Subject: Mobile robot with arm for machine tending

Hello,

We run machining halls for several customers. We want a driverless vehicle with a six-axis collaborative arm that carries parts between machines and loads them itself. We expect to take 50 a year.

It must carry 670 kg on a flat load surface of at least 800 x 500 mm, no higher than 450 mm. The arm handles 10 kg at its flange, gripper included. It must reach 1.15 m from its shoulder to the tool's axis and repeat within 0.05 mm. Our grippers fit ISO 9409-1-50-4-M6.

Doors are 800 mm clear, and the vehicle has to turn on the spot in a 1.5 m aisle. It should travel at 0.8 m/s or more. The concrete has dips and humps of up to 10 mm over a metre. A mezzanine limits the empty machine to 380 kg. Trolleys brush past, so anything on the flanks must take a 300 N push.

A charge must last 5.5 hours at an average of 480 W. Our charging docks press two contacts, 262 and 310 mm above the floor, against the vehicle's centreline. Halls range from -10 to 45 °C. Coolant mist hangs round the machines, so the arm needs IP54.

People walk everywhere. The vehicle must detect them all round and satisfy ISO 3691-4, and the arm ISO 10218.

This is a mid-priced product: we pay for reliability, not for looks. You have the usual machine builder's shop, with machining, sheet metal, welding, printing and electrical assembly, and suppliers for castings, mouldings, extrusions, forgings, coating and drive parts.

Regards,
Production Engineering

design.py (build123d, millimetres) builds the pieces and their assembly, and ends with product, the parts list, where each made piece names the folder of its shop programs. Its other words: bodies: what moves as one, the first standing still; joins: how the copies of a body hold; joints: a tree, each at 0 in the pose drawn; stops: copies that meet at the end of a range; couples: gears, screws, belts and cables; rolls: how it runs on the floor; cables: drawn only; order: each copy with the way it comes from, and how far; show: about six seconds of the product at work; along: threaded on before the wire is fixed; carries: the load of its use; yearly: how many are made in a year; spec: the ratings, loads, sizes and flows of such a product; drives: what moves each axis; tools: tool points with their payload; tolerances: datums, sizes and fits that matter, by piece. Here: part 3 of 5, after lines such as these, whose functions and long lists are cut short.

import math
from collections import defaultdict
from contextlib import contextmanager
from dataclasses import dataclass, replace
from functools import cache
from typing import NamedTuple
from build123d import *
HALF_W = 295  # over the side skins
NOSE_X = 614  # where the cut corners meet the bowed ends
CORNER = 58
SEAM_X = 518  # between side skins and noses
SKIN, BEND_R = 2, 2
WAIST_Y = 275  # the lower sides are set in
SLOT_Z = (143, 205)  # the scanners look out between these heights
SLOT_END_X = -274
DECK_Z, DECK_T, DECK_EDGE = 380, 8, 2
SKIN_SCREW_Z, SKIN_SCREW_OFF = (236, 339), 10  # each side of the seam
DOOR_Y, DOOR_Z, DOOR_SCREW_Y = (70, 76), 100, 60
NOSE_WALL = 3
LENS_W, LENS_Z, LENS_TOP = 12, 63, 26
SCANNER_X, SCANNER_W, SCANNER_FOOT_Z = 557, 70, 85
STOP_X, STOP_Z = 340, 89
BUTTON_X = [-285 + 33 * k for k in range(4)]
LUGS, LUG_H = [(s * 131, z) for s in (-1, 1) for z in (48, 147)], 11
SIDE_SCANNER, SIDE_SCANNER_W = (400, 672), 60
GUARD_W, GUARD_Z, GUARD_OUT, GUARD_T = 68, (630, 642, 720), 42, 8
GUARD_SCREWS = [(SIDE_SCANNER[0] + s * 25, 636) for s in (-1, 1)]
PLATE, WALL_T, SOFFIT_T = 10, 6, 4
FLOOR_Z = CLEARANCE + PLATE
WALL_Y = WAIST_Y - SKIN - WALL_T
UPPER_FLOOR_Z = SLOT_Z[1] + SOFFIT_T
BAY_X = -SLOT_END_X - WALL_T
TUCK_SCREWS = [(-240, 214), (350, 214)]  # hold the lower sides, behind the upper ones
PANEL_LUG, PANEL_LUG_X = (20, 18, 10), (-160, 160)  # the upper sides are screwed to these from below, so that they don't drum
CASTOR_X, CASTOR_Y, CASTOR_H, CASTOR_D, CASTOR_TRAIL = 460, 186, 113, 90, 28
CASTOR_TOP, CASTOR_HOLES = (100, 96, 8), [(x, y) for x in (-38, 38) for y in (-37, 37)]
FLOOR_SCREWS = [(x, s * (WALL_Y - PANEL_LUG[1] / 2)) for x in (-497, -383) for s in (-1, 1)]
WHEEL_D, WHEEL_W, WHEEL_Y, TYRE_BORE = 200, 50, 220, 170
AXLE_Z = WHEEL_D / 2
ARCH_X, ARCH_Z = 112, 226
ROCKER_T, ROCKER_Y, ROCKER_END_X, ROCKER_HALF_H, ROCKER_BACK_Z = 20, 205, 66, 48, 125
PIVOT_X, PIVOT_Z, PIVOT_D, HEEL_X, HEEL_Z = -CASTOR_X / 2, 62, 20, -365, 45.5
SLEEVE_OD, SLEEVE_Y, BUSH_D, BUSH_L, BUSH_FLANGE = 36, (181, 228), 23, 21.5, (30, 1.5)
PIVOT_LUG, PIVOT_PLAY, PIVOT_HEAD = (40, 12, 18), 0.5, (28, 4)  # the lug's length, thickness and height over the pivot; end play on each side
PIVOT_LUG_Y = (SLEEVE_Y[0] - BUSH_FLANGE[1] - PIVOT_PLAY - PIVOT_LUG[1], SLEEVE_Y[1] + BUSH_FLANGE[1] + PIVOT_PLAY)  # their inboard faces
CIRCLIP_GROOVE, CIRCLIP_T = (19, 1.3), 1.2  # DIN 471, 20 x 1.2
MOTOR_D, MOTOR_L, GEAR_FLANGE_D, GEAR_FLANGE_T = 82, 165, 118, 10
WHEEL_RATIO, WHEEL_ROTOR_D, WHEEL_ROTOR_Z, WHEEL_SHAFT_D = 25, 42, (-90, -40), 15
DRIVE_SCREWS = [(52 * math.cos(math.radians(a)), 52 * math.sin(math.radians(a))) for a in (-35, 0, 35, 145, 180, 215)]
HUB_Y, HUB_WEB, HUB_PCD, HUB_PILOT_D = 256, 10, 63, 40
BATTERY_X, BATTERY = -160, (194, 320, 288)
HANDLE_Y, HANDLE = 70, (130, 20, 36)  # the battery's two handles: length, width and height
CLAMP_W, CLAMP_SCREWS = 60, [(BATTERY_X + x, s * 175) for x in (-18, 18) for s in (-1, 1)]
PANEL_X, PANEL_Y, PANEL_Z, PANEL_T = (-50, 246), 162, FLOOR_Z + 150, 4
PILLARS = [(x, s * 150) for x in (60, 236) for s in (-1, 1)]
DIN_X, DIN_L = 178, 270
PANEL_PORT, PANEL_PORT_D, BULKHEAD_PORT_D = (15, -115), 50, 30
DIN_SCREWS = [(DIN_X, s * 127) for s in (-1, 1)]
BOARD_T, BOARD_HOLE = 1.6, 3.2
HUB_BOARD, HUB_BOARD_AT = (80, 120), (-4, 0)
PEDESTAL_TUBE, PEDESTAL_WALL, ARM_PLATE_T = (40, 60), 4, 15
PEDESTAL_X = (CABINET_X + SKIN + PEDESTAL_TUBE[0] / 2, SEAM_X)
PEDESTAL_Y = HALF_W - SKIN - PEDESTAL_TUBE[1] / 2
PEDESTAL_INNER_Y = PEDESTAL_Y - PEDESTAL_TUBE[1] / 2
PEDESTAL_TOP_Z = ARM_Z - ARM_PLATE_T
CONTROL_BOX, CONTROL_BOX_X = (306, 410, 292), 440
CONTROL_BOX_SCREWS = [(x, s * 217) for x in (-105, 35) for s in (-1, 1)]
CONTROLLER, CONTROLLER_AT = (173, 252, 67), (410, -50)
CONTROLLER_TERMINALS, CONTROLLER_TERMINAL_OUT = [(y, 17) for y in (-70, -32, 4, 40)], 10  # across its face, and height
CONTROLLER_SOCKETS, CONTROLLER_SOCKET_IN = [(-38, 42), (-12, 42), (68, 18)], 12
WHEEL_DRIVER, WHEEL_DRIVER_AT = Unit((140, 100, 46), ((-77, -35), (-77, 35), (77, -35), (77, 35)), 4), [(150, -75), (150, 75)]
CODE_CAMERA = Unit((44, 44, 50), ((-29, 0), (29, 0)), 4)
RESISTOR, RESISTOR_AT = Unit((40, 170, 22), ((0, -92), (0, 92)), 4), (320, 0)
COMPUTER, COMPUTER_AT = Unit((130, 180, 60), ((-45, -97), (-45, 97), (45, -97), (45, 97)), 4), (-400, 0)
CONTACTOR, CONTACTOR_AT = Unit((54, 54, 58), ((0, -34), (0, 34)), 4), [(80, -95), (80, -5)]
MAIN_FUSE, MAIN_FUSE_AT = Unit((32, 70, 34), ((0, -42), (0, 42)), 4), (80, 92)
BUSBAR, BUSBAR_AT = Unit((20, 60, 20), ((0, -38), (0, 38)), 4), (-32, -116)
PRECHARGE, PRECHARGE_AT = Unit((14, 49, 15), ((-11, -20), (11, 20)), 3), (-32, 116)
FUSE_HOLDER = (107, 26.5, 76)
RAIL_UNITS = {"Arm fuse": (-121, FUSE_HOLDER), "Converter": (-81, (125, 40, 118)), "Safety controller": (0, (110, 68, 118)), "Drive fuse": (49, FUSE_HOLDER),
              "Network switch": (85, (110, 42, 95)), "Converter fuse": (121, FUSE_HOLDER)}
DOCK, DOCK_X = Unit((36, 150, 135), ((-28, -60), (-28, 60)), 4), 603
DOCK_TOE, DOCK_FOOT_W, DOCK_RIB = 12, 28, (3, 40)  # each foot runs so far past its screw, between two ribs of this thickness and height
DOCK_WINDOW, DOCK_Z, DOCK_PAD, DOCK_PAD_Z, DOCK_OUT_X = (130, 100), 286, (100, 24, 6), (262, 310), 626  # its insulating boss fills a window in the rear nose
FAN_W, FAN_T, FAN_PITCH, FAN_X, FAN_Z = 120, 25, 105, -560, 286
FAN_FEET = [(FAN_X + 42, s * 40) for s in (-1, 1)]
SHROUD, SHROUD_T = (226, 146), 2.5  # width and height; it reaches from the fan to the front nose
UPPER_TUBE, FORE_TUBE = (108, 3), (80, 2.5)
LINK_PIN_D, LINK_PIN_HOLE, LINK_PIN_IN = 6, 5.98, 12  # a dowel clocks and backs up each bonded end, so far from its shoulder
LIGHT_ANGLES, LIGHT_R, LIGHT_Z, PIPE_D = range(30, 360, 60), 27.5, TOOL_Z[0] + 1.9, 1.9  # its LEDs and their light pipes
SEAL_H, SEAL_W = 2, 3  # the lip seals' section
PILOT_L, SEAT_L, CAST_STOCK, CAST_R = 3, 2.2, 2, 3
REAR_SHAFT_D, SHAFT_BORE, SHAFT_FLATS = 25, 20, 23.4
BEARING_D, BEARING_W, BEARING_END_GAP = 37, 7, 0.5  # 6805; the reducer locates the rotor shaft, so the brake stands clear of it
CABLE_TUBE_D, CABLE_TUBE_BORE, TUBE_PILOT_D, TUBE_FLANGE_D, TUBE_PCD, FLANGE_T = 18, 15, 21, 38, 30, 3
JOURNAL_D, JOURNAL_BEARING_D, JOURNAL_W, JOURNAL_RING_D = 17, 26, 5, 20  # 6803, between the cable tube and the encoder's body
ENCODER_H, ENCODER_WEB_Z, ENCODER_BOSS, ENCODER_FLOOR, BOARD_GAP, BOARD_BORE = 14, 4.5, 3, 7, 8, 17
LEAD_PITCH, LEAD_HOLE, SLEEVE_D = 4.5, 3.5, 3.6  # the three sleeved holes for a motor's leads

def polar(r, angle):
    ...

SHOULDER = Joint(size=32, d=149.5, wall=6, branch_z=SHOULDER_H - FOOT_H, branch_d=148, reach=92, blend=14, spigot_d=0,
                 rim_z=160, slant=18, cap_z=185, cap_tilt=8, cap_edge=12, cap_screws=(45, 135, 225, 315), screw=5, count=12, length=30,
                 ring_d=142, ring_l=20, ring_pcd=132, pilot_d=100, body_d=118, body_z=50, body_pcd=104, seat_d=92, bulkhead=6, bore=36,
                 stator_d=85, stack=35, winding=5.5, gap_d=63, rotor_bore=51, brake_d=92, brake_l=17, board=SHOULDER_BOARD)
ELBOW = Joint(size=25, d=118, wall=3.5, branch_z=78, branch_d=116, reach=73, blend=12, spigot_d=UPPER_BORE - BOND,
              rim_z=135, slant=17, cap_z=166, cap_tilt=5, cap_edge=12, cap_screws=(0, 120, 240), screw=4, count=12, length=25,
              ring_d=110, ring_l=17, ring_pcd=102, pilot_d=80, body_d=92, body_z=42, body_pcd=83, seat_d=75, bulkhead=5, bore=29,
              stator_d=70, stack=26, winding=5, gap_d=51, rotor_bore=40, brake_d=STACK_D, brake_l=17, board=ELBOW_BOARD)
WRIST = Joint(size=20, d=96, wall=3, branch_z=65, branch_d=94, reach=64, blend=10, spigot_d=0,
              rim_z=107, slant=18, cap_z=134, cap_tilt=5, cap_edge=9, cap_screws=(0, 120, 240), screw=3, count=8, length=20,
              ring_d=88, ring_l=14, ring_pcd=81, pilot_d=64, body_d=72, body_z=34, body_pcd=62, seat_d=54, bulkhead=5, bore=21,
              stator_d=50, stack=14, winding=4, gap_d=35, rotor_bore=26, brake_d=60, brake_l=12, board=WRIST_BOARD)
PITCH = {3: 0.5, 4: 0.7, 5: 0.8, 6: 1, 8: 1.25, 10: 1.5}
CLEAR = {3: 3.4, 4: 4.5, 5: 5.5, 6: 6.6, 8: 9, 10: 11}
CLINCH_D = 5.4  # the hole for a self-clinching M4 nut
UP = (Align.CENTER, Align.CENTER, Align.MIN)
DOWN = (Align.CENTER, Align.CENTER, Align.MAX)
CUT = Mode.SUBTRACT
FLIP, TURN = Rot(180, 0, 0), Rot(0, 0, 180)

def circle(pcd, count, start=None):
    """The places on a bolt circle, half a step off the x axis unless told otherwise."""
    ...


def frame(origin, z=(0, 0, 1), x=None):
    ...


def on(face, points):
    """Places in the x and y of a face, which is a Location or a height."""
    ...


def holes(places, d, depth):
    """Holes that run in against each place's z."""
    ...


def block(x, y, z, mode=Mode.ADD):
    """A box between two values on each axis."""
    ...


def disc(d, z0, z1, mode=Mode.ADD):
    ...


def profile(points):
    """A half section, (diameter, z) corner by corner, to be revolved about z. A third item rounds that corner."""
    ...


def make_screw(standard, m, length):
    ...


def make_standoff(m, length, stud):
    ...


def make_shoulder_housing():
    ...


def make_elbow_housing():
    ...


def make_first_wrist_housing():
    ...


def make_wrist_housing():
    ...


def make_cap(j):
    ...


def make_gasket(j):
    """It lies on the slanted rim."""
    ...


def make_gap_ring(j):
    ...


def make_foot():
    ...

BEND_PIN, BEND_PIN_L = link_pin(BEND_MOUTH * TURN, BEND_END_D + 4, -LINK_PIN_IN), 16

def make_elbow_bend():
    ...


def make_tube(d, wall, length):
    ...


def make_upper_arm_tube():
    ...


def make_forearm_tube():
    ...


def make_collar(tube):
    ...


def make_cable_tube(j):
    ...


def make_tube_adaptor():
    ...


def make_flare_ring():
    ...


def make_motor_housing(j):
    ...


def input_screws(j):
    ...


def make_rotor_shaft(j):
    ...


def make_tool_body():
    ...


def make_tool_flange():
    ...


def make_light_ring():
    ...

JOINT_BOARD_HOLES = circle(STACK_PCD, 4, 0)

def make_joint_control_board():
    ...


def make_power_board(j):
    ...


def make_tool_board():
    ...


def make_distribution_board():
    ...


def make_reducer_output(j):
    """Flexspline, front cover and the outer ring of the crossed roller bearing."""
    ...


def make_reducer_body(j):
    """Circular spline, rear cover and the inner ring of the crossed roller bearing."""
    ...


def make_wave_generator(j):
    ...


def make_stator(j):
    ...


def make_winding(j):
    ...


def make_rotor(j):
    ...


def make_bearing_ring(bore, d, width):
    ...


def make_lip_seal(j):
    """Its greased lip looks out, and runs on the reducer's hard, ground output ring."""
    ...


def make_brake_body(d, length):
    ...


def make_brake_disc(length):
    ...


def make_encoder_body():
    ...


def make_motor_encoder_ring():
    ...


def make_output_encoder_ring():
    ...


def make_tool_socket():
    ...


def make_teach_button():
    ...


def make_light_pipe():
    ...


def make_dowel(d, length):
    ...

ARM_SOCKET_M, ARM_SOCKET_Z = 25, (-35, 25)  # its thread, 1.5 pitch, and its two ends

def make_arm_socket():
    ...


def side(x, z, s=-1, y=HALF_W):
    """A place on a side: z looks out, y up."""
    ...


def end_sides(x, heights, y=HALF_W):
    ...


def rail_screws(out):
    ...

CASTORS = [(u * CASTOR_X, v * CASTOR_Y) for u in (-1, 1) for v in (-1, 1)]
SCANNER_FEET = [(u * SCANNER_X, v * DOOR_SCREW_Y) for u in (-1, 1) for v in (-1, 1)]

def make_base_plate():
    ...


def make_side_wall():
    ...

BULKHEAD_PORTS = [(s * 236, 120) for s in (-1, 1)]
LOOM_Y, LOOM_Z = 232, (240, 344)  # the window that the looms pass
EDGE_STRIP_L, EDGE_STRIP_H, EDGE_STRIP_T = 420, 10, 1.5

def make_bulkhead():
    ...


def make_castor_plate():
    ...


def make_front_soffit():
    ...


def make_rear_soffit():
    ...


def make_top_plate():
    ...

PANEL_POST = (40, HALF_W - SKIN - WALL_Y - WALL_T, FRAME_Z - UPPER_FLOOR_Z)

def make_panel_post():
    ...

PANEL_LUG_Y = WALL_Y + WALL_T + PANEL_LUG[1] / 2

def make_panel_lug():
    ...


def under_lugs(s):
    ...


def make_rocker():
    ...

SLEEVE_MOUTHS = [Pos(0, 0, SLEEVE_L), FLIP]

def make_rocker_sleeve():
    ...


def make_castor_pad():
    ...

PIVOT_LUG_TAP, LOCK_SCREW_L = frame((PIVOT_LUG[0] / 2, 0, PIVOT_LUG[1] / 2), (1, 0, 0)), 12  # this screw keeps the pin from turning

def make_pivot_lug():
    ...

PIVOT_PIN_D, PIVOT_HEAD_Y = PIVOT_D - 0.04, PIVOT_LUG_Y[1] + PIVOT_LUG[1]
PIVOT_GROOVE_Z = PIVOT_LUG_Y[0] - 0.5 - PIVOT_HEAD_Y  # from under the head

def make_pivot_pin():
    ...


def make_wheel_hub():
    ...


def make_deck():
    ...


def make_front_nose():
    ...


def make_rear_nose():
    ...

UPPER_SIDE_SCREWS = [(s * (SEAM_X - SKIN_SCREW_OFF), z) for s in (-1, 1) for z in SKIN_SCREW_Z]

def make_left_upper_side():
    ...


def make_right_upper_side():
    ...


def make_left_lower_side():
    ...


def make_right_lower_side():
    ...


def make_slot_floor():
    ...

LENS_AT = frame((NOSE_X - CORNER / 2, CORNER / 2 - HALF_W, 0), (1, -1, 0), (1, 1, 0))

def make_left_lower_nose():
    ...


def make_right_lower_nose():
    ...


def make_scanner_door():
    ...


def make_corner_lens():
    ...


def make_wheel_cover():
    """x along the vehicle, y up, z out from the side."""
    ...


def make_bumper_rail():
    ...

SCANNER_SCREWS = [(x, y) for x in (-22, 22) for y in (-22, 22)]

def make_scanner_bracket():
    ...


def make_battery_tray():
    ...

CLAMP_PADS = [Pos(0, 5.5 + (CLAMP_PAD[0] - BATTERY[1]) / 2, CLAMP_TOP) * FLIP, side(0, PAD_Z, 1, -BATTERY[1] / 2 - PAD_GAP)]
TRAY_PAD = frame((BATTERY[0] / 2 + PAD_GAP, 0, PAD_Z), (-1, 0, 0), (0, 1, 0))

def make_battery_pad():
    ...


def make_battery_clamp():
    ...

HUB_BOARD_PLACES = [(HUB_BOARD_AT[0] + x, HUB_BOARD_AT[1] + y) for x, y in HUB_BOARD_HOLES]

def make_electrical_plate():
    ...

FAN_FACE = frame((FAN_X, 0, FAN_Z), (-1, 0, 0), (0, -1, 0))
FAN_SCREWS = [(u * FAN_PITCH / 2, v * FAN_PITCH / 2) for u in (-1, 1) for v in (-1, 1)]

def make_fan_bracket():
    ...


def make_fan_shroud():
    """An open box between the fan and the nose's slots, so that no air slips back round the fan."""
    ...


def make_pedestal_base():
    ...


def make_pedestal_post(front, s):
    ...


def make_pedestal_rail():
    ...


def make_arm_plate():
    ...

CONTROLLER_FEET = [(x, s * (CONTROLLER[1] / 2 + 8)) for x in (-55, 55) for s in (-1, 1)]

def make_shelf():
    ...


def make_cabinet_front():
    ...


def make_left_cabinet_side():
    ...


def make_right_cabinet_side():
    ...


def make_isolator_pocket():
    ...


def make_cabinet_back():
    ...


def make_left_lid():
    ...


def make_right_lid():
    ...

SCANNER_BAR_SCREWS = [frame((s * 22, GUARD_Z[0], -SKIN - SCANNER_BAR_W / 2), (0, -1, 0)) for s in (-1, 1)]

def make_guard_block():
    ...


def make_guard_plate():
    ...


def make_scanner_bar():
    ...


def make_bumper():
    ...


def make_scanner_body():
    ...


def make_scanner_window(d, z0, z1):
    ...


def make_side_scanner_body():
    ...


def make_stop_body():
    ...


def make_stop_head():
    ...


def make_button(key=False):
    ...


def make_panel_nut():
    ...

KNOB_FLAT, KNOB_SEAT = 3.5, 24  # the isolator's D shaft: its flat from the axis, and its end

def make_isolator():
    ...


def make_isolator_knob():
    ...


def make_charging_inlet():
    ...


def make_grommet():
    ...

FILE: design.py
@cache
def make_open_grommet(d, t):
    with BuildPart() as grommet:
        revolve(profile([(d - 7, -t - 3), (d - 1, -t - 3), (d + 1.6, -t), (d, -t), (d, 0), (d + 8, 0), (d + 6, 2), (d - 7, 2)]), Axis.Z)
    return grommet.part


@cache
def make_edge_strip():
    """Along y, on an edge that looks up at z = 0; its lips pinch the plate."""
    half = WALL_T / 2 + EDGE_STRIP_T
    with BuildPart() as edging:
        block((-half, half), (-EDGE_STRIP_L / 2, EDGE_STRIP_L / 2), (EDGE_STRIP_T - EDGE_STRIP_H, EDGE_STRIP_T))
        fillet(edging.edges().filter_by(Axis.Y).group_by(Axis.Z)[-1], EDGE_STRIP_T)
        block((0.1 - WALL_T / 2, WALL_T / 2 - 0.1), (-EDGE_STRIP_L / 2, EDGE_STRIP_L / 2), (-EDGE_STRIP_H, 0), CUT)
    return edging.part


@cache
def make_led_strip():
    with BuildPart() as led:
        block((-5, 5), (LENS_Z + 3, SLOT_Z[0] - 8), (-NOSE_WALL - 2.5, -NOSE_WALL))
    return led.part


ANTENNA_X, ANTENNA_Z, ANTENNA_T = 20, (88, 132), 1.5  # beside a corner light, behind the plastic nose


@cache
def make_antenna():
    with BuildPart() as antenna:
        block((ANTENNA_X - 8, ANTENNA_X + 8), ANTENNA_Z, (-NOSE_WALL - ANTENNA_T, -NOSE_WALL))
    return antenna.part


@cache
def make_clinch_nut():
    with BuildPart() as nut:
        disc(7.9, 0, 2)
        disc(CLINCH_D, -0.9, 0)
        disc(4, -0.9, 2, CUT)
    return nut.part


@cache
def make_insert():
    with BuildPart() as insert:
        disc(4, -6, 0)
        disc(3, -6, 0, CUT)
    return insert.part


@cache
def make_castor_top():
    with BuildPart() as top:
        with BuildSketch():
            RectangleRounded(*CASTOR_TOP[:2], 10)
        extrude(amount=-CASTOR_TOP[2])
        disc(62, -17, -CASTOR_TOP[2])
        holes(on(0, CASTOR_HOLES), CLEAR[8], CASTOR_TOP[2])
    return top.part


CASTOR_AXLE = (CASTOR_TRAIL, 0, CASTOR_D / 2 - CASTOR_H)


@cache
def make_castor_fork():
    with BuildPart() as fork:
        disc(62, -27, -17.2)
        with BuildSketch(Plane.XZ):
            Polygon((-24, -27), (14, CASTOR_AXLE[2] - 10), (CASTOR_TRAIL + 16, CASTOR_AXLE[2] - 10), (CASTOR_TRAIL + 16, CASTOR_AXLE[2] + 10), (28, -27), align=None)
        extrude(amount=6, both=True)
        with Locations(frame(CASTOR_AXLE, (0, 1, 0))):
            Cylinder(16, 12)
            Cylinder(7.55, 12, mode=CUT)
    return fork.part


@cache
def make_castor_wheels():
    with BuildPart() as wheels:
        for z in (-29, 6.5):
            disc(CASTOR_D, z, z + 22.5)
        chamfer(wheels.edges().filter_by(GeomType.CIRCLE), 2)
        disc(15, -29, 29)
    return wheels.part


DRIVE_FACE = HUB_Y - ROCKER_Y


def wheel_rotor_section(gap):
    """Shaft and magnets, from the encoder's end to the planetary head."""
    shaft, magnets, back, front = WHEEL_SHAFT_D + 2 * gap, WHEEL_ROTOR_D + 2 * gap, 10 - MOTOR_L - gap, DRIVE_FACE - 18.5 + gap
    z0, z1 = WHEEL_ROTOR_Z[0] - gap, WHEEL_ROTOR_Z[1] + gap
    return profile([(0, back), (shaft, back), (shaft, z0), (magnets, z0), (magnets, z1), (shaft, z1), (shaft, front), (0, front)])


@cache
def make_wheel_drive_rotor():
    with BuildPart() as rotor:
        revolve(wheel_rotor_section(0), Axis.Z)
    return rotor.part


@cache
def make_wheel_drive_case():
    with BuildPart() as case:  # encoder, brake, stator, flange and planetary head
        revolve(profile([(0, -MOTOR_L), (66, -MOTOR_L), (70, 2 - MOTOR_L), (70, 25 - MOTOR_L), (80, 25 - MOTOR_L), (80, -14), (MOTOR_D - 0.04, -13), (MOTOR_D - 0.04, 0), (GEAR_FLANGE_D, 0),
                         (GEAR_FLANGE_D, GEAR_FLANGE_T), (90, GEAR_FLANGE_T), (90, DRIVE_FACE - 4), (80.6, DRIVE_FACE - 4), (80.6, DRIVE_FACE - 18.3), (0, DRIVE_FACE - 18.3)]), Axis.Z)
        revolve(wheel_rotor_section(0.3), Axis.Z, mode=CUT)
        holes(on(GEAR_FLANGE_T, DRIVE_SCREWS), CLEAR[6], GEAR_FLANGE_T)
    return case.part


@cache
def make_wheel_drive_output():
    with BuildPart() as output:
        disc(80, DRIVE_FACE - 18, DRIVE_FACE)
        disc(HUB_PILOT_D - 0.03, DRIVE_FACE, DRIVE_FACE + 5)
        holes(on(DRIVE_FACE, circle(HUB_PCD, 6)), 8, 14)
    return output.part


@cache
def make_tyre():
    with BuildPart() as tyre:
        disc(WHEEL_D, 0, WHEEL_W)
        fillet(tyre.edges().filter_by(GeomType.CIRCLE), 4)
        disc(TYRE_BORE, 0, WHEEL_W, CUT)
    return tyre.part


@cache
def make_bush():
    with BuildPart() as bush:
        disc(BUSH_FLANGE[0], 0, BUSH_FLANGE[1])
        disc(BUSH_D, BUSH_FLANGE[1] - BUSH_L, 0)
        disc(PIVOT_D, -BUSH_L, BUSH_FLANGE[1], CUT)
    return bush.part


@cache
def make_circlip():
    inner, width, lug, gap = CIRCLIP_GROOVE[0] / 2, 2.6, 4, 3.6
    with BuildPart() as ring:
        with BuildSketch():
            with Locations((0, 0.2 * width)):
                Circle(inner + 0.8 * width)  # it thins towards its lugs
            with Locations((0, -0.6 * inner)):
                Rectangle(gap + 2 * lug, inner, align=(Align.CENTER, Align.MAX))
            Circle(inner + lug, mode=Mode.INTERSECT)
            Circle(inner, mode=CUT)
            Rectangle(gap, 2 * inner, align=(Align.CENTER, Align.MAX), mode=CUT)
            with Locations(*(polar(inner + lug / 2, a) for a in (251, 289))):
                Circle(1, mode=CUT)
        extrude(amount=CIRCLIP_T)
    return ring.part


BATTERY_POLES = [(62, s * BUSBAR_AT[1]) for s in (1, -1)]


@cache
def make_battery():
    with BuildPart() as battery:
        Box(*BATTERY, align=UP)
        fillet(battery.edges(), 5)
        with Locations(*on(BATTERY[2], BATTERY_POLES)):
            Cylinder(9, 10, align=UP)
        block((-75, -50), (-20, 20), (BATTERY[2], BATTERY[2] + 6))  # the management board's socket
        length, width, height = HANDLE
        for s in (-1, 1):
            with BuildSketch(Plane((0, s * HANDLE_Y, BATTERY[2]), (1, 0, 0), (0, -1, 0))):
                RectangleRounded(length, 2 * height, 15)
                RectangleRounded(length - 14, 2 * height - 14, 8, mode=CUT)
            extrude(amount=width / 2, both=True)
    return battery.part


def fins(size, count):
    with Locations((0, 0, size[2])), GridLocations(size[0] / (count + 1), 1, count, 1):
        Box(size[0] / (count + 1) / 2, size[1], 7, align=DOWN, mode=CUT)


def feet(points, m):
    """Ears 4 thick, from the middle out past each screw."""
    for x, y in points:
        block((min(x - 6, 0), max(x + 6, 0)) if abs(x) > abs(y) else (x - 6, x + 6), (y - 6, y + 6) if abs(x) > abs(y) else (min(y - 6, 0), max(y + 6, 0)), (0, 4))
    holes(on(4, points), CLEAR[m], 4)


@cache
def make_unit(unit, fin_count=0, poles=()):
    with BuildPart() as box:
        Box(*unit.size, align=UP)
        fillet(box.edges().filter_by(Axis.Z), 4)
        feet(unit.feet, unit.screw)
        if fin_count:
            fins(unit.size, fin_count)
        for x, y in poles:
            with Locations((x, y, unit.size[2])):
                Cylinder(4, 12, align=UP)
    return box.part


@cache
def make_dock_block():
    boss = frame((DOCK_OUT_X - DOCK_X, 0, DOCK_Z - UPPER_FLOOR_Z), (1, 0, 0), (0, 1, 0))
    with BuildPart() as dock:
        Box(*DOCK.size, align=UP)
        with BuildSketch(Plane(boss)):
            RectangleRounded(DOCK_WINDOW[0] - 2, DOCK_WINDOW[1] - 2, 6)
        extrude(amount=-DOCK.size[0] / 2)
        with Locations(*on(boss, [(0, z - DOCK_Z, 0.5) for z in DOCK_PAD_Z])):
            Box(*DOCK_PAD, align=DOWN, mode=CUT)
        for x, y in DOCK.feet:
            toe, back = x - DOCK_TOE, -DOCK.size[0] / 2
            block((toe, 0), (y - DOCK_FOOT_W / 2, y + DOCK_FOOT_W / 2), (0, 4))
            with BuildSketch(*[Plane.XZ.offset(-y + s * (DOCK_FOOT_W - DOCK_RIB[0]) / 2) for s in (-1, 1)]):  # the ribs take the push of the dock's contacts
                Polygon((toe, 4), (back, 4), (back, DOCK_RIB[1]), align=None)
            extrude(amount=DOCK_RIB[0] / 2, both=True)
        holes(on(4, DOCK.feet), CLEAR[4], 4)
    return dock.part


@cache
def make_dock_contact():
    with BuildPart() as pad:
        Box(*DOCK_PAD, align=DOWN)
    return pad.part


@cache
def make_din_rail():
    with BuildPart() as rail:  # EN 60715, 35 x 7.5
        block((-13.5, 13.5), (-DIN_L / 2, DIN_L / 2), (0, 7.5))
        block((-17.5, 17.5), (-DIN_L / 2, DIN_L / 2), (6.5, 7.5))
        block((-12.5, 12.5), (-DIN_L / 2, DIN_L / 2), (1, 7.5), CUT)
        holes(on(1, [(0, y) for _, y in DIN_SCREWS]), CLEAR[4], 1)
    return rail.part


@cache
def make_rail_unit(height, width, depth):
    with BuildPart() as unit:
        block((-height / 2, height / 2), (-width / 2, width / 2), (4, depth))
        for s in (-1, 1):  # terminal steps
            block((s * (height / 2 - 14), s * height / 2), (-width / 2, width / 2), (depth - 22, depth), CUT)
        block((-17.5, 17.5), (-width, width), (6.5, 7.5), CUT)
        block((-16, 16), (-width, width), (0, 6.5), CUT)
    return unit.part


@cache
def make_fan():
    with BuildPart() as fan:
        with BuildSketch():
            RectangleRounded(FAN_W, FAN_W, 6)
            Circle(FAN_W / 2 - 3, mode=CUT)
        extrude(amount=FAN_T)
        disc(44, 0, FAN_T - 2)
        with PolarLocations(40, 4, 45):
            Box(40, 4, 3, align=UP)
        with Locations((0, 0, 13)), PolarLocations(37, 7):
            Box(34, 26, 1.5, rotation=(32, 0, 0))
        holes(on(FAN_T, FAN_SCREWS), CLEAR[4], FAN_T)
    return fan.part


@cache
def make_control_box():
    (l, w, h), legs = CONTROL_BOX, 87
    with BuildPart() as box:
        block((-l / 2, l / 2), (-w / 2 + 5, w / 2 - 5), (legs, h))
        block((-30, 90), (-145, 145), (14, legs))  # switch, power inlet, arm and pendant sockets
        with Locations(*[frame((90, y, 45), (1, 0, 0)) for y in (-110, -55, 0, 55, 110)]):
            Cylinder(13, 12, align=UP)
        for s in (-1, 1):
            block((-120, 50), (s * 185, s * 200), (0, legs))
            block((-105, 35), (s * 185, s * 200), (10, legs), CUT)
            block((-120, 50), (s * 185, s * 228), (0, 4))
            block((-l / 2 + 25, -l / 2 + 135), (s * (w / 2 - 5), s * w / 2), (h - 118, h - 8))  # filter vents
        holes(on(4, CONTROL_BOX_SCREWS), CLEAR[6], 4)
    return box.part


@cache
def make_controller():
    l, w, h = CONTROLLER
    with BuildPart() as box:
        Box(l, w, h, align=UP)
        fins(CONTROLLER, 22)
        feet(CONTROLLER_FEET, 4)
        for y, z in CONTROLLER_TERMINALS:  # supply, I/O and safety
            block((-l / 2 - CONTROLLER_TERMINAL_OUT, -l / 2), (y - 16, y + 16), (z - 6, z + 6))
        for y, z in CONTROLLER_SOCKETS:  # network
            block((-l / 2, -l / 2 + CONTROLLER_SOCKET_IN), (y - 7, y + 7), (z - 6, z + 6), CUT)
    return box.part


# ---------------------------------------------------------------- the list of pieces
PIECES, SHAPES = {}, {}
STEEL, S355, SHEET, CAST, BAR = "mild steel S235", "structural steel S355", "steel DC01", "aluminium A356", "aluminium 6061-T6"
BLUE, GREY, WHITE, DARK = "#3c4668 paint", "#7d7f80 paint", "#e3e4dc paint", "#26282a paint"


def made(name, material, finish, make, *sizes):
    PIECES[name], SHAPES[name] = {"folder": name.lower().replace(" ", "_"), "material": material, "finish": finish}, lambda: make(*sizes)


def bought(name, sold_as, material, finish, grams, make, *sizes, threads=()):
    PIECES[name] = {"bought": sold_as, "finish": finish, **({"material": material, "grams": grams} if grams else {}), **({"threads": list(threads)} if threads else {})}
    SHAPES[name] = lambda: make(*sizes)


def thread(places, m, depth, male=False, pitch=None):
    return [{"male": male, "d": m, "pitch": pitch or PITCH[m], "from": tuple(p.position), "to": tuple((p * Pos(0, 0, -depth)).position)} for p in places]


made("Base plate", STEEL, DARK, make_base_plate)
made("Side wall", STEEL, DARK, make_side_wall)
made("Bulkhead", STEEL, DARK, make_bulkhead)
made("Castor plate", S355, DARK, make_castor_plate)
made("Front soffit", STEEL, DARK, make_front_soffit)
made("Rear soffit", STEEL, DARK, make_rear_soffit)
made("Top plate", STEEL, DARK, make_top_plate)
made("Panel post", STEEL, DARK, make_panel_post)
made("Panel lug", STEEL, DARK, make_panel_lug)
made("Pivot lug", S355, DARK, make_pivot_lug)
made("Rocker", S355, DARK, make_rocker)
made("Rocker sleeve", S355, DARK, make_rocker_sleeve)
made("Castor pad", S355, DARK, make_castor_pad)
made("Pivot pin", "stainless steel 420", "bright steel", make_pivot_pin)
made("Wheel hub", BAR, "aluminium", make_wheel_hub)
made("Deck", BAR, "#939495 paint", make_deck)
made("Front nose", SHEET, GREY, make_front_nose)
made("Rear nose", SHEET, GREY, make_rear_nose)
made("Left upper side", SHEET, GREY, make_left_upper_side)
made("Right upper side", SHEET, GREY, make_right_upper_side)
made("Left lower side", SHEET, GREY, make_left_lower_side)
made("Right lower side", SHEET, GREY, make_right_lower_side)
made("Slot floor", SHEET, GREY, make_slot_floor)
made("Left lower nose", "PA12", GREY, make_left_lower_nose)
made("Right lower nose", "PA12", GREY, make_right_lower_nose)
made("Scanner door", "PA12", GREY, make_scanner_door)
made("Corner lens", "resin", "#55cde3 plastic", make_corner_lens)
made("Wheel cover", "PA12", GREY, make_wheel_cover)
made("Bumper rail", "aluminium 5052-H32", "aluminium", make_bumper_rail)
made("Scanner bracket", SHEET, DARK, make_scanner_bracket)
made("Battery tray", SHEET, DARK, make_battery_tray)
made("Battery clamp", SHEET, DARK, make_battery_clamp)
made("Battery pad", "foam", "black foam", make_battery_pad)
made("Electrical plate", "galvanised steel DX51D", "zinc steel", make_electrical_plate)
made("Fan bracket", SHEET, DARK, make_fan_bracket)
made("Fan shroud", "PA12", "black plastic", make_fan_shroud)
made("Pedestal base", STEEL, DARK, make_pedestal_base)
made("Left front post", STEEL, DARK, make_pedestal_post, True, -1)
made("Right front post", STEEL, DARK, make_pedestal_post, True, 1)
made("Rear post", STEEL, DARK, make_pedestal_post, False, -1)
made("Pedestal rail", STEEL, DARK, make_pedestal_rail)
made("Arm plate", STEEL, DARK, make_arm_plate)
made("Shelf", "galvanised steel DX51D", "zinc steel", make_shelf)
made("Cabinet front", SHEET, WHITE, make_cabinet_front)
made("Left cabinet side", SHEET, WHITE, make_left_cabinet_side)
made("Right cabinet side", SHEET, WHITE, make_right_cabinet_side)
made("Cabinet back", SHEET, WHITE, make_cabinet_back)
made("Isolator pocket", "PA12", "white plastic", make_isolator_pocket)

made("Left lid", SHEET, WHITE, make_left_lid)
made("Right lid", SHEET, WHITE, make_right_lid)
made("Guard block", BAR, WHITE, make_guard_block)
made("Guard plate", BAR, WHITE, make_guard_plate)
made("Scanner bar", STEEL, DARK, make_scanner_bar)
made("Distribution board", "FR4", "green", make_distribution_board)
made("Foot", CAST, BLUE, make_foot)
made("Shoulder housing", CAST, BLUE, make_shoulder_housing)
made("Elbow housing", CAST, BLUE, make_elbow_housing)
made("First wrist housing", CAST, BLUE, make_first_wrist_housing)
made("Wrist housing", CAST, BLUE, make_wrist_housing)
made("Elbow bend", CAST, BLUE, make_elbow_bend)
made("Tube adaptor", BAR, "aluminium", make_tube_adaptor)
made("Flare ring", BAR, "aluminium", make_flare_ring)
made("Upper arm tube", BAR, "aluminium", make_upper_arm_tube)
made("Forearm tube", BAR, "aluminium", make_forearm_tube)
made("Upper arm collar", BAR, "aluminium", make_collar, UPPER_TUBE)
made("Forearm collar", BAR, "aluminium", make_collar, FORE_TUBE)
made("Tool body", BAR, "#2b2b2b anodised aluminium", make_tool_body)
made("Tool flange", BAR, "#2b2b2b anodised aluminium", make_tool_flange)
made("Light ring", "acrylic", "#45d5e0 plastic", make_light_ring)
made("Joint control board", "FR4", "green", make_joint_control_board)
made("Tool board", "FR4", "green", make_tool_board)

# Each size of joint: its name; the reducer's kind, ratio, torque and grams; torque and grams of the motor, and of the brake
MODULES = {32: ("Shoulder", SHOULDER, "high-torque hollow", 120, "281 N m average (178 at 2000 rpm, 459 peak)", 4150, 3.6, 990, 3.8, 690),
           25: ("Elbow", ELBOW, "high-torque hollow", 120, "140 N m average (87 at 2000 rpm, 217 peak)", 2100, 1.8, 555, 1.8, 420),
           20: ("Wrist", WRIST, "hollow", 100, "40 N m", 1350, 0.42, 160, 0.5, 170)}
for name, j, kind, ratio, gear_nm, gear_g, motor_nm, motor_g, brake_nm, brake_g in MODULES.values():
    made(f"{name} cap", "PA12", BLUE, make_cap, j)
    made(f"{name} gasket", "foam", "black foam", make_gasket, j)
    made(f"{name} gap ring", "ABS", BLUE, make_gap_ring, j)
    made(f"{name} motor housing", BAR, "aluminium", make_motor_housing, j)
    made(f"{name} rotor shaft", *(("stainless steel 303", "bright steel") if j is SHOULDER else ("aluminium 7075-T6", "aluminium")), make_rotor_shaft, j)  # light, where the shoulder carries it
    made(f"{name} cable tube", BAR, "aluminium", make_cable_tube, j)
    made(f"{name} power board", "FR4", "green", make_power_board, j)
    # The reducers have the outlines, bores and ratings of stock hollow units; their bolt circles and pilots are made to order.
    gear = f"strain wave reducer, {kind} unit {j.size}, {ratio} to 1, {gear_nm}, bore {j.bore}, with crossed roller output bearing"
    bought(f"{name} reducer output", gear, "bearing steel", "bright steel", 0.35 * gear_g, make_reducer_output, j, threads=thread(on(frame((0, 0, -PILOT_L), (0, 0, -1), (1, 0, 0)), circle(TUBE_PCD, 3)), 3, 6.5))
    bought(f"{name} reducer body", gear, "alloy steel", "grey steel", 0.55 * gear_g, make_reducer_body, j, threads=thread(on(j.body_z, circle(j.body_pcd, j.count)), j.screw, 2 * j.screw + 2))
    bought(f"{name} wave generator", gear, "alloy steel", "bright steel", 0.1 * gear_g, make_wave_generator, j, threads=thread(on(j.input_z, input_screws(j)), 3, 7))
    motor = f"frameless torque motor {j.stator_d} x {j.stack}, bore {j.rotor_bore}, {motor_nm} N m, 48 V"
    bought(f"{name} stator", motor, "laminated silicon steel", "steel", 0.58 * motor_g, make_stator, j)
    bought(f"{name} front winding", motor, "copper, potted", "copper", 0.065 * motor_g, make_winding, j)
    bought(f"{name} rear winding", motor, "copper, potted", "copper", 0.065 * motor_g, make_winding, j)
    bought(f"{name} rotor", motor, "steel ring with neodymium magnets", "nickel", 0.29 * motor_g, make_rotor, j)
    bought(f"{name} seal", f"springless rotary lip seal {j.ring_d} x {j.seal_d} x {SEAL_W}, NBR, greased", "rubber NBR", "black rubber", round(j.ring_d / 50, 1), make_lip_seal, j)
    brake = f"hollow spring-applied brake {brake_nm} N m, 48 V, bore {REAR_SHAFT_D}, {j.brake_d} x {j.brake_l}"
    bought(f"{name} brake body", brake, "steel", "zinc steel", brake_g, make_brake_body, j.brake_d, j.brake_l)
    bought(f"{name} brake disc", brake, "steel with friction lining", "grey steel", 35, make_brake_disc, j.brake_l)
    bought(f"{name} lead sleeve", f"silicone sleeving {SLEEVE_D} x 0.4, {j.sleeve_l:.0f} long", "silicone", "white rubber", 0.1, make_tube, SLEEVE_D, 0.4, j.sleeve_l)
ENCODER = "hollow dual encoder 72, 5 V, BiSS-C: incremental motor ring and 19 bit absolute output ring"
bought("Encoder body", ENCODER, "aluminium", "black anodised aluminium", 70, make_encoder_body, threads=thread(on(ENCODER_H + ENCODER_BOSS, JOINT_BOARD_HOLES), 3, 7))
bought("Motor encoder ring", ENCODER, "steel", "black steel", 25, make_motor_encoder_ring)
bought("Output encoder ring", ENCODER, "steel", "black steel", 28, make_output_encoder_ring)
bought("Bearing inner ring", "BEARING 6805", None, "bright steel", None, make_bearing_ring, REAR_SHAFT_D, 28.8, BEARING_W)
bought("Bearing outer ring", "BEARING 6805", None, "bright steel", None, make_bearing_ring, 29.2, BEARING_D, BEARING_W)
bought("Encoder bearing inner ring", "BEARING 6803", None, "bright steel", None, make_bearing_ring, JOURNAL_D, JOURNAL_RING_D - 0.1, JOURNAL_W)
bought("Encoder bearing outer ring", "BEARING 6803", None, "bright steel", None, make_bearing_ring, JOURNAL_RING_D + 0.3, JOURNAL_BEARING_D, JOURNAL_W)
bought("Arm socket", "M23 feed-through for a plug at each end, 2 x 30 A and 4 signal poles, thread M25 x 1.5", "brass", "nickel", 110, make_arm_socket, threads=thread([Pos()], ARM_SOCKET_M, ARM_PLATE_T, True, 1.5))
bought("Tool socket", "M8 panel socket, 8 poles, with cap", "brass", "nickel", 8, make_tool_socket, threads=thread([Pos()], 8, 12, True, 1))
bought("Teach button", "free-drive button, M12 body with 16 mm bezel, 24 V 2 A", "stainless steel", "#d8d8d8 plastic", 9, make_teach_button, threads=thread([Pos()], 12, 14, True, 1))
bought("Light pipe", f"right-angle light pipe {PIPE_D}", "PC", "clear", 0.1, make_light_pipe)
bought("Washer", "ISO7089 M10", None, "blackened steel", None, make_tube, 20, 4.75, 2)
for name, d, length in (("Dowel", 8, 20), ("Link dowel", LINK_PIN_D, 8), ("Bend dowel", LINK_PIN_D, BEND_PIN_L)):
    bought(name, f"ISO2338 {d}x{length}", None, "bright steel", None, make_dowel, d, length)

DRIVE = f"wheel drive: 48 V 750 W brushless servo motor, 2.4 N m, with encoder, 3 N m brake and planetary gearbox {WHEEL_RATIO}:1"
bought("Wheel drive case", DRIVE, "steel", "black paint", 6470, make_wheel_drive_case)
bought("Wheel drive rotor", DRIVE, "steel shaft with neodymium magnets", "nickel", 730, make_wheel_drive_rotor)
bought("Wheel drive output", DRIVE, "steel", "bright steel", 800, make_wheel_drive_output, threads=thread(on(DRIVE_FACE, circle(HUB_PCD, 6)), 8, 14))
bought("Tyre", "polyurethane bond-on tyre 200 x 50, bore 170, 600 kg", "polyurethane", "#3a3a3a rubber", 1100, make_tyre)
bought("Bush", "flanged composite bush 20 x 23 x 21.5, flange 30", "steel", "tinned steel", 19.6, make_bush)
bought("Circlip", "shaft circlip DIN 471 20 x 1.2, groove 19 x 1.3", "spring steel", "blackened spring steel", 1.3, make_circlip)
# The castors' treads lead the vehicle's static charge to the floor, by the screws of the rear pair
CASTOR = "twin-wheel swivel castor 90, antistatic polyurethane, top plate 100 x 96, 400 kg"
bought("Castor top", CASTOR, "steel", "zinc steel", 750, make_castor_top)
bought("Castor fork", CASTOR, "steel", "zinc steel", 520, make_castor_fork)
bought("Castor wheels", CASTOR, "polyurethane on steel", "#3a3a3a rubber", 1050, make_castor_wheels)
bought("Bumper", "self-adhesive safety edge 22 x 15 with 8k2 end resistor, formed to the nose and notched for six screws", "rubber EPDM", "black rubber", 330, make_bumper)
SCANNER = "safety laser scanner, 270 degrees, 24 V 4 W, with two safety outputs and Ethernet"
bought("Scanner body", SCANNER, "aluminium", "#1d3438 plastic", 480, make_scanner_body, threads=thread(on(frame((0, 0, 0), (0, 0, -1)), SCANNER_SCREWS), 4, 8))
bought("Scanner window", SCANNER, "PC", "#e01418 plastic", 90, make_scanner_window, SCANNER_W - 5, SLOT_Z[0] - SCANNER_FOOT_Z + 5, SLOT_Z[1] - SCANNER_FOOT_Z - 3)
SIDE_LIDAR = "2D laser scanner 60 x 60 x 86, 270 degrees, 24 V 3 W, with two switching outputs and Ethernet"
bought("Side scanner body", SIDE_LIDAR, "zinc", "#14608f paint", 200, make_side_scanner_body, threads=thread([p * Pos(0, 0, GUARD_Z[0] - GUARD_Z[1]) for p in SCANNER_BAR_SCREWS], 4, 10))
bought("Side scanner window", SIDE_LIDAR, "PC", "#e01418 plastic", 50, make_scanner_window, 52, 0, 38)
M22 = thread([Pos()], 22, 14, True, 1)
STOP = "low-profile emergency stop button with 60 mm yellow collar, M22, 2 NC, twist to release"
bought("Emergency stop body", STOP, "PA6", "#d6c419 plastic", 45, make_stop_body, threads=M22)
bought("Emergency stop head", STOP, "PA6", "#d8181c plastic", 15, make_stop_head)
for name, finish in (("Start", "#1f8a3c plastic"), ("Pause", "#d0d0d0 plastic"), ("Reset", "#d8cc70 plastic")):
    bought(f"{name} button", "ring-lit vandal-proof push button, M22, 24 V 5 A", "stainless steel", finish, 30, make_button, threads=M22)
bought("Mode switch", "vandal-proof rotary selector, M22, 2 positions, 5 A", "stainless steel", "#b8b8b8 steel", 35, make_button, True, threads=M22)
bought("Panel nut", "panel nut M22 x 1", "brass", "nickel", 6, make_panel_nut, threads=thread([Pos()], 22, 4, False, 1))
bought("Isolator", "battery isolator switch 60 V 150 A, M22 neck", "PA6", "black plastic", 220, make_isolator, threads=thread([Pos(0, 0, 10)], 22, 12, True, 1) + thread([Pos(0, 0, KNOB_SEAT)], 3, 8))
bought("Isolator knob", "screw-on knob for a 10 mm D shaft", "PA6", "#d8181c plastic", 18, make_isolator_knob)
bought("Charging inlet", "panel socket, 60 V 40 A, 2 touch-proof contacts and a pilot contact", "PA6", "black plastic", 45, make_charging_inlet, threads=M22)
bought("Grommet", "blind rubber grommet for a 40 mm hole", "rubber EPDM", "black rubber", 8, make_grommet)
for name, d, t in (("Bulkhead", BULKHEAD_PORT_D, WALL_T), ("Plate", PANEL_PORT_D, PANEL_T)):
    bought(f"{name} grommet", f"open rubber grommet for a {d} mm hole, {t} mm panel", "rubber EPDM", "black rubber", 8, make_open_grommet, d, t)
bought("Edge strip", f"clip-on edge strip with steel core, for {WALL_T} mm plate, {EDGE_STRIP_L} long", "rubber EPDM", "black rubber", 32, make_edge_strip)
bought("LED strip", "LED strip module 70 x 10, 24 V 0.7 W", "FR4", "white plastic", 4, make_led_strip)
bought("Antenna", "self-adhesive Wi-Fi antenna 44 x 16, 2.4 and 5 GHz, with coaxial lead and SMA plug", "FR4", "black plastic", 3, make_antenna)
bought("Clinch nut", "CLINCH M4", None, "zinc steel", None, make_clinch_nut)
bought("Insert", "INSERT M3x6", None, "brass", None, make_insert)
bought("Battery", "LiFePO4 battery pack 51.2 V 52 Ah with 200 W heater, management board that bars charging below 5 C, protection, thermistors and two handles", "steel", "#2a5d8f paint", 26000, make_battery)
bought("Wheel driver", "servo driver 48 V 25 A, 60 A peak, CANopen, STO, brake output", "aluminium", "black anodised aluminium", 750, make_unit, WHEEL_DRIVER, 11)
bought("Code camera", "floor code camera with ring light and gyro, 24 V 3 W", "aluminium", "black anodised aluminium", 170, make_unit, CODE_CAMERA)
bought("Braking resistor", "aluminium-clad braking resistor 5 ohm 200 W with thermostat", "aluminium", "aluminium", 330, make_unit, RESISTOR, 4)
bought("Navigation computer", "fanless industrial computer with Wi-Fi and CAN, 24 V 35 W", "aluminium", "#44484c paint", 1700, make_unit, COMPUTER, 14)
bought("Contactor", "DC contactor 100 A, 24 V coil, with mirror contact", "PBT", "black plastic", 200, make_unit, CONTACTOR, 0, ((-14, 0), (14, 0)))
bought("Main fuse", "bolt-down fuse 80 A 80 V in its holder", "PBT", "black plastic", 110, make_unit, MAIN_FUSE, 0, ((0, -24), (0, 24)))
DOCK_UNIT = "dock charging connector, 2 potted contact pads, 60 V 40 A, with a fuse and a relay each for pads (CAN-switched) and inlet (12 V coil on its pilot contact)"
bought("Dock block", DOCK_UNIT, "PA6", "black plastic", 600, make_dock_block)
for pole in ("Minus", "Plus"):
    bought(f"{pole} dock contact", DOCK_UNIT, "copper", "copper", 128, make_dock_contact)
bought("Busbar", "negative busbar 150 A with three studs", "PBT", "black plastic", 90, make_unit, BUSBAR, 0, ((0, -18), (0, 0), (0, 18)))
bought("DIN rail", "DIN rail 35 x 7.5, 270 long", "steel", "zinc steel", 90, make_din_rail)
bought("Converter", "DC-DC converter 48 V to 24 V 10 A, 240 W, DIN rail clip", "aluminium", "aluminium", 680, make_rail_unit, *RAIL_UNITS["Converter"][1])
bought("Safety controller", "two-channel safety controller 24 V, DIN rail clip", "PA6", "#e0c020 plastic", 450, make_rail_unit, *RAIL_UNITS["Safety controller"][1])
bought("Network switch", "Ethernet switch, 8 ports, 24 V 5 W, DIN rail clip", "aluminium", "#44484c paint", 380, make_rail_unit, *RAIL_UNITS["Network switch"][1])
for name, amps in (("Arm", 25), ("Drive", 50), ("Converter", 10)):
    bought(f"{name} fuse", f"cartridge fuse 14 x 51, {amps} A, 80 V DC, in a holder with DIN rail clip", "PBT", "#d0d0cc plastic", 130, make_rail_unit, *FUSE_HOLDER)
bought("Precharge resistor", "aluminium-clad precharge resistor 22 ohm 50 W", "aluminium", "aluminium", 35, make_unit, PRECHARGE)
bought("Fan", "axial fan 120 x 120 x 25, 24 V 12 W, 0.04 m3/s against 60 Pa", "PBT", "black plastic", 200, make_fan)
bought("Control box", "arm control box, 48 V DC input, with its own stop contactors and protective stop input, 410 x 306 x 292", "steel", "#4a4c4e paint", 13800, make_control_box)
bought("Arm controller", "arm controller, EtherCAT, 24 V 30 W, 252 x 173 x 67", "aluminium", "#303234 paint", 2500, make_controller)
for m, length, stud, grams in ((3, BOARD_GAP, 6, 2), (6, PANEL_Z - FLOOR_Z, 10, 98)):
    bought(f"Standoff M{m}", f"male-female hexagon standoff M{m} x {length} + {stud}", "steel", "zinc steel", grams, make_standoff, m, length, stud,
           threads=thread([Pos()], m, stud, True) + thread([Pos(0, 0, length)], m, min(length - 1, 3 * m)))

# ---------------------------------------------------------------- where each copy sits, in the order of assembly
PLACES, BODIES, JOINS, STEPS = defaultdict(list), defaultdict(list, chassis=[]), [], [[]]
X, Y, Z = Vector(1, 0, 0), Vector(0, 1, 0), Vector(0, 0, 1)
HERE, ENDS = Pos(), ((TURN, -X), (Pos(), X))


def out_of(place):
    return Plane(place).z_dir


def copy(name, place=HERE, body="chassis"):
    PLACES[name].append(place)
    BODIES[body].append(f"{name}-{len(PLACES[name])}")
    return BODIES[body][-1]


def step(copies, way=Z, travel=400):
    STEPS[-1].append({"put": list(copies), **({"from": [round(v, 4) for v in way], "travel": travel} if STEPS[-1] else {})})


def fit(name, place=HERE, way=Z, travel=400, body="chassis", **joins):
    """Puts one copy in; glue=, weld= and the like name what it is joined to."""
    step([new := copy(name, place, body)], way, travel)
    JOINS.extend([new, other, how] for how, others in joins.items() for other in ([others] if isinstance(others, str) else others))
    return new


def fit_all(name, places, travel=60, body="chassis"):
    """Puts copies in, each along its own z."""
    ways = defaultdict(list)
    for place in places:
        ways[tuple(round(v, 4) for v in out_of(place))].append(copy(name, place, body))
    for way, copies in ways.items():
        step(copies, way, travel)
    return [c for copies in ways.values() for c in copies]


def screw(kind, m, length, places, body="chassis"):
    name, standard = f"{kind} screw M{m}x{length}, thread lock", {"Cap": "ISO4762", "Button": "ISO7380", "Sunk": "ISO10642"}[kind]
    bought(name, f"{standard} M{m}x{length}", None, "blackened steel", None, make_screw, standard, m, length)
    return fit_all(name, places, length + 10, body)


@contextmanager
def aside(name, way=Z, travel=400):
    """What is fitted inside is built on the bench, and then goes in as one."""
    STEPS.append([])
    yield
    steps = STEPS.pop()
    STEPS[-1].append({"group": name, "steps": steps})
    step([f"@{name}"], way, travel)


def clinch(sheet, places):
    JOINS.extend([nut, sheet, "press"] for nut in fit_all("Clinch nut", places, 10))


def fit_unit(name, unit, at, z):
    fit(name, Pos(*at, z))
    screw("Cap", unit.screw, 8, on(z + 4, unit.holes(*at)))


def fit_panel_part(names, place, inside=SKIN):
    step(parts := [copy(name, place) for name in names], out_of(place), 60)
    JOINS.extend([head, parts[0], "press"] for head in parts[1:])  # a stop's head is captive in its body, and latches 4 mm in
    fit("Panel nut", place * Pos(0, 0, -inside), -out_of(place), 60)


# The chassis is MIG welded in a jig.
base = fit("Base plate")
bulkheads = [fit("Bulkhead", Pos(x, 0, 0), weld=base) for x in (SLOT_END_X, BAY_X)]
walls = [fit("Side wall", Pos(0, y, 0), way, weld=[base, *bulkheads]) for y, way in ((0, -Y), (2 * WALL_Y + WALL_T, Y))]
fit("Castor plate", HERE, X, weld=walls)
for s in (-1, 1):
    for y in PIVOT_LUG_Y:
        fit("Pivot lug", side(PIVOT_X, PIVOT_Z, -1, -s * y - (s > 0) * PIVOT_LUG[1]), weld=base)
for x, y in FLOOR_SCREWS:
    fit("Panel lug", Pos(x, y, SLOT_Z[0] - SKIN) * FLIP, weld=walls[y > 0])
fit("Front soffit", HERE, -X, weld=walls)
fit("Rear soffit", HERE, X, weld=walls)
for s, wall in zip((-1, 1), walls):
    for x in (-SEAM_X, SEAM_X):
        fit("Panel post", Pos(x, s * (HALF_W - SKIN - PANEL_POST[1] / 2), UPPER_FLOOR_Z) * Rot(0, 0, 90 + 90 * s), Y * s, weld=wall)
    for x in PANEL_LUG_X:
        fit("Panel lug", Pos(x, s * PANEL_LUG_Y, SLOT_Z[1] + SKIN), Y * s, weld=wall)
fit("Top plate", weld=walls + bulkheads)

# The cable ways are lined while the coated chassis is still empty.
for bulkhead, (_, way) in zip(bulkheads, ENDS):
    for y, z in BULKHEAD_PORTS:
        fit("Bulkhead grommet", frame(way * BAY_X + (0, y, z), -way), -way, 20, snap=bulkhead)
    for z, out in zip(LOOM_Z, (Z, -Z)):
        edging = copy("Edge strip", frame(way * (BAY_X + WALL_T / 2) + Z * z, out, X))
        STEPS[-1].append({"put": [edging], "path": [tuple(out * 2 * EDGE_STRIP_H), tuple(way * -40), tuple(Z * 200)]})
        JOINS.append([edging, bulkhead, "clamp"])

# Running gear
CORNERS, SIDES = ("front left", "front right", "rear left", "rear right"), (("left", -1), ("right", 1))
CASTOR_BODIES = ("left rocker", "right rocker", "chassis", "chassis")
for name, s in SIDES:
    axle, rocker, wheel = side(0, AXLE_Z, s, ROCKER_Y), f"{name} rocker", f"{name} wheel"
    pivot, head = side(PIVOT_X, PIVOT_Z, s, SLEEVE_Y[0]), side(PIVOT_X, PIVOT_Z, s, PIVOT_HEAD_Y)
    with aside(rocker, -X, 720):  # MIG welded in a jig
        beam = fit("Rocker", Pos(0, (1 + s) * (ROCKER_Y - ROCKER_T / 2), 0), body=rocker)
        sleeve = fit("Rocker sleeve", pivot, Y * s, 60, rocker, weld=beam)
        fit("Castor pad", Pos(0, s * CASTOR_Y, 0), Z, 60, rocker, weld=beam)
        JOINS.extend([bush, sleeve, "press"] for bush in fit_all("Bush", [pivot * mouth for mouth in SLEEVE_MOUTHS], 30, rocker))
    fit("Pivot pin", head, Y * s, 120)
    fit("Circlip", head * Pos(0, 0, PIVOT_GROOVE_Z - 0.05) * FLIP, -Y * s, 10, snap=BODIES["chassis"][-1])
    screw("Cap", 5, LOCK_SCREW_L, [frame((PIVOT_X + PIVOT_PIN_D / 2 + LOCK_SCREW_L, s * (PIVOT_HEAD_Y - PIVOT_LUG[1] / 2), PIVOT_Z), (1, 0, 0))])
    STEPS[-1][-1] = {"put": STEPS[-1][-1]["put"], "path": [[ARCH_X, 0, 0], [0, s * 150, 0]]}  # it comes in through the wheel arch
    step([copy("Wheel drive case", axle, rocker), copy("Wheel drive rotor", axle, f"{wheel} rotor"), copy("Wheel drive output", axle, wheel)], Y * s, 260)
    screw("Cap", 6, 20, on(axle * Pos(0, 0, GEAR_FLANGE_T), DRIVE_SCREWS), rocker)
    with aside(wheel, Y * s, 100):
        hub = fit("Wheel hub", side(0, AXLE_Z, s, WHEEL_Y), body=wheel)
        fit("Tyre", side(0, AXLE_Z, s, WHEEL_Y), Y * s, 60, wheel, glue=hub)
    screw("Cap", 8, 20, on(side(0, AXLE_Z, s, HUB_Y + HUB_WEB), circle(HUB_PCD, 6)), wheel)
for corner, (x, y), body in zip(CORNERS, CASTORS, CASTOR_BODIES):  # from below, with no skin off
    top = Pos(x, y, CASTOR_H)
    step([copy("Castor top", top, body), copy("Castor fork", top, f"{corner} fork"), copy("Castor wheels", top * frame(CASTOR_AXLE, (0, 1, 0)), f"{corner} castor")], -Z, 130)
    screw("Cap", 8, 20, on(top * Pos(0, 0, -CASTOR_TOP[2]) * FLIP, CASTOR_HOLES), body)

# Electrics
fit_unit("Code camera", CODE_CAMERA, (0, 0), FLOOR_Z)
fit_unit("Braking resistor", RESISTOR, RESISTOR_AT, FLOOR_Z)
for at in WHEEL_DRIVER_AT:
    fit_unit("Wheel driver", WHEEL_DRIVER, at, FLOOR_Z)
with aside("battery tray"):
    tray = fit("Battery tray")
    for end, way in ENDS:
        fit("Battery pad", Pos(BATTERY_X, 0, 0) * end * TRAY_PAD, -way, 30, glue=tray)
fit("Battery", Pos(BATTERY_X, 0, FLOOR_Z + SKIN))
for name, (end, _) in zip(("right", "left"), ENDS):
    with aside(f"{name} battery clamp"):
        clamp = fit("Battery clamp", Pos(BATTERY_X, 0, 0) * end)
        for place in [Pos(BATTERY_X, 0, 0) * end * p for p in CLAMP_PADS]:
            fit("Battery pad", place, out_of(place), 30, glue=clamp)
screw("Cap", 6, 12, on(FLOOR_Z + 2 * SKIN, CLAMP_SCREWS))
fit_all("Standoff M6", on(FLOOR_Z, PILLARS), 400)
PANEL_TOP = PANEL_Z + PANEL_T
with aside("electrical plate"):
    fit("Plate grommet", Pos(*PANEL_PORT, PANEL_TOP), Z, 20, snap=fit("Electrical plate"))
    rail = fit("DIN rail", Pos(DIN_X, 0, PANEL_TOP))
    screw("Button", 4, 6, on(PANEL_TOP + 1, DIN_SCREWS))
    for name, (y, _) in RAIL_UNITS.items():
        fit(name, Pos(DIN_X, y, PANEL_TOP), Y, 300, clamp=rail)
    for at in CONTACTOR_AT:
        fit_unit("Contactor", CONTACTOR, at, PANEL_TOP)
    fit_unit("Main fuse", MAIN_FUSE, MAIN_FUSE_AT, PANEL_TOP)
    fit_unit("Precharge resistor", PRECHARGE, PRECHARGE_AT, PANEL_TOP)
    fit_unit("Busbar", BUSBAR, BUSBAR_AT, PANEL_TOP)
    fit_all("Standoff M3", on(PANEL_TOP, HUB_BOARD_PLACES))
    fit("Distribution board", Pos(*HUB_BOARD_AT, PANEL_TOP + BOARD_GAP))
    screw("Cap", 3, 6, on(PANEL_TOP + BOARD_GAP + BOARD_T, HUB_BOARD_PLACES))
screw("Cap", 6, 12, on(PANEL_TOP, PILLARS))
fit("Slot floor", HERE, -X)
screw("Button", 4, 8, on(SLOT_Z[0], FLOOR_SCREWS))
for name, (end, way) in zip(("front", "rear"), ENDS):
    with aside(f"{name} scanner", way, 150):
        fit("Scanner bracket", end * Pos(SCANNER_X, 0, 0))
        step([copy(part, end * Pos(SCANNER_X, 0, SCANNER_FOOT_Z)) for part in ("Scanner body", "Scanner window")])
        screw("Button", 4, 8, on(end * frame((SCANNER_X, 0, SCANNER_FOOT_Z - SKIN), (0, 0, -1), (1, 0, 0)), SCANNER_SCREWS))
screw("Button", 4, 8, on(FLOOR_Z + SKIN, SCANNER_FEET))

# Lower skins
for name, s in SIDES:
    with aside(f"{name} lower side", Y * s, 100):
        fit(f"{name.title()} lower side")
        for x in (-STOP_X, STOP_X):
            fit_panel_part(["Emergency stop body", "Emergency stop head"], side(x, STOP_Z, s, WAIST_Y))
        for button, x in zip(("Start button", "Pause button", "Reset button", "Mode switch") if s < 0 else (), BUTTON_X):
            fit_panel_part([button], side(x, STOP_Z, s, WAIST_Y))
    screw("Button", 4, 8, [side(x, z, s, WAIST_Y) for x, z in TUCK_SCREWS])
    fit("Wheel cover", side(0, 0, s, WAIST_Y), Y * s, 60)
    screw("Cap", 4, 16, on(side(0, 0, s, WAIST_Y + 7), LUGS))
for name, (end, way) in zip(("front", "rear"), ENDS):
    with aside(f"{name} lower nose", way, 150):
        left = fit("Left lower nose", end)
        right = fit("Right lower nose", end, out_of(end * side(0, 0, 1)), 50, glue=left)
        for half, s, lens_at in ((left, -1, LENS_AT), (right, 1, frame((NOSE_X - CORNER / 2, HALF_W - CORNER / 2, 0), (1, 1, 0), (-1, 1, 0)))):
            fit("Insert", end * Pos(SCANNER_X, s * DOOR_SCREW_Y, SLOT_Z[0] - NOSE_WALL), Z, 20, press=half)  # knurled, and melted in
            lens = fit("Corner lens", end * lens_at, out_of(end * lens_at), 40, glue=half)
            fit("LED strip", end * lens_at, -out_of(end * lens_at), 60, glue=lens)
        if name == "front":
            fit("Antenna", end * LENS_AT, -out_of(end * LENS_AT), 60, glue=left)
    fit("Scanner door", end, way, 150)
    screw("Button", 3, 8, on(end * Pos(0, 0, SLOT_Z[0]), SCANNER_FEET[2:]))
    with aside(f"{name} bumper", way, 250):
        rail = fit("Bumper rail", end)
        fit("Bumper", end, way, 250, glue=rail)
    screw("Button", 4, 12, [end * p for p in rail_screws(SKIN + 0.1)])

# Upper bays and skins
fit_unit("Navigation computer", COMPUTER, COMPUTER_AT, UPPER_FLOOR_Z)
with aside("fan", -X, 150):
    clinch(fit("Fan bracket"), [p * Pos(0, 0, -SKIN) * FLIP for p in on(FAN_FACE, FAN_SCREWS)])
    fit("Fan", FAN_FACE, -X, 40)
    fit("Fan shroud", HERE, -X, 60)
    screw("Cap", 4, 35, on(FAN_FACE * Pos(0, 0, FAN_T + SHROUD_T), FAN_SCREWS))
screw("Button", 4, 6, on(UPPER_FLOOR_Z + SKIN, FAN_FEET))
pads = [copy(f"{pole} dock contact", frame((DOCK_OUT_X + 0.5, 0, z), (1, 0, 0), (0, 1, 0))) for pole, z in zip(("Minus", "Plus"), DOCK_PAD_Z)]
step([copy("Dock block", Pos(DOCK_X, 0, UPPER_FLOOR_Z)), *pads], X, 100)
screw("Cap", 4, 8, on(UPPER_FLOOR_Z + 4, DOCK.holes(DOCK_X)))
for name, s in SIDES:
    fit(f"{name.title()} upper side", HERE, Y * s, 60)
    screw("Button", 4, 8, [side(x, z, s) for x, z in UPPER_SIDE_SCREWS] + under_lugs(s))
for name, (end, way) in zip(("Front", "Rear"), ENDS):
    fit(f"{name} nose", end, way, 150)
    screw("Button", 4, 8, [end * p for p in end_sides(SEAM_X + SKIN_SCREW_OFF, SKIN_SCREW_Z)])

# Pedestal (MIG welded) and cabinet
with aside("pedestal", Z, 100):
    base = fit("Pedestal base")
    posts = [fit(f"{name.title()} front post", Pos(PEDESTAL_X[0], s * PEDESTAL_Y, DECK_Z), weld=base) for name, s in SIDES]
    fit("Pedestal rail", frame((PEDESTAL_X[0], -PEDESTAL_INNER_Y, PEDESTAL_TOP_Z - PEDESTAL_TUBE[0] / 2), (0, 1, 0), (1, 0, 0)), weld=posts)
    posts += [fit("Rear post", Pos(PEDESTAL_X[1], s * PEDESTAL_Y, DECK_Z) * Rot(0, 0, 90 + 90 * s), weld=base) for _, s in SIDES]
    for (_, s), ends in zip(SIDES, (posts[::2], posts[1::2])):
        fit("Scanner bar", Pos(0, 0, GUARD_SCREWS[0][1]) * Rot(90 + 90 * s, 0, 0) * side(SIDE_SCANNER[0], -GUARD_SCREWS[0][1]), Y * s, 60, weld=ends)
    arm_plate = fit("Arm plate", weld=posts)
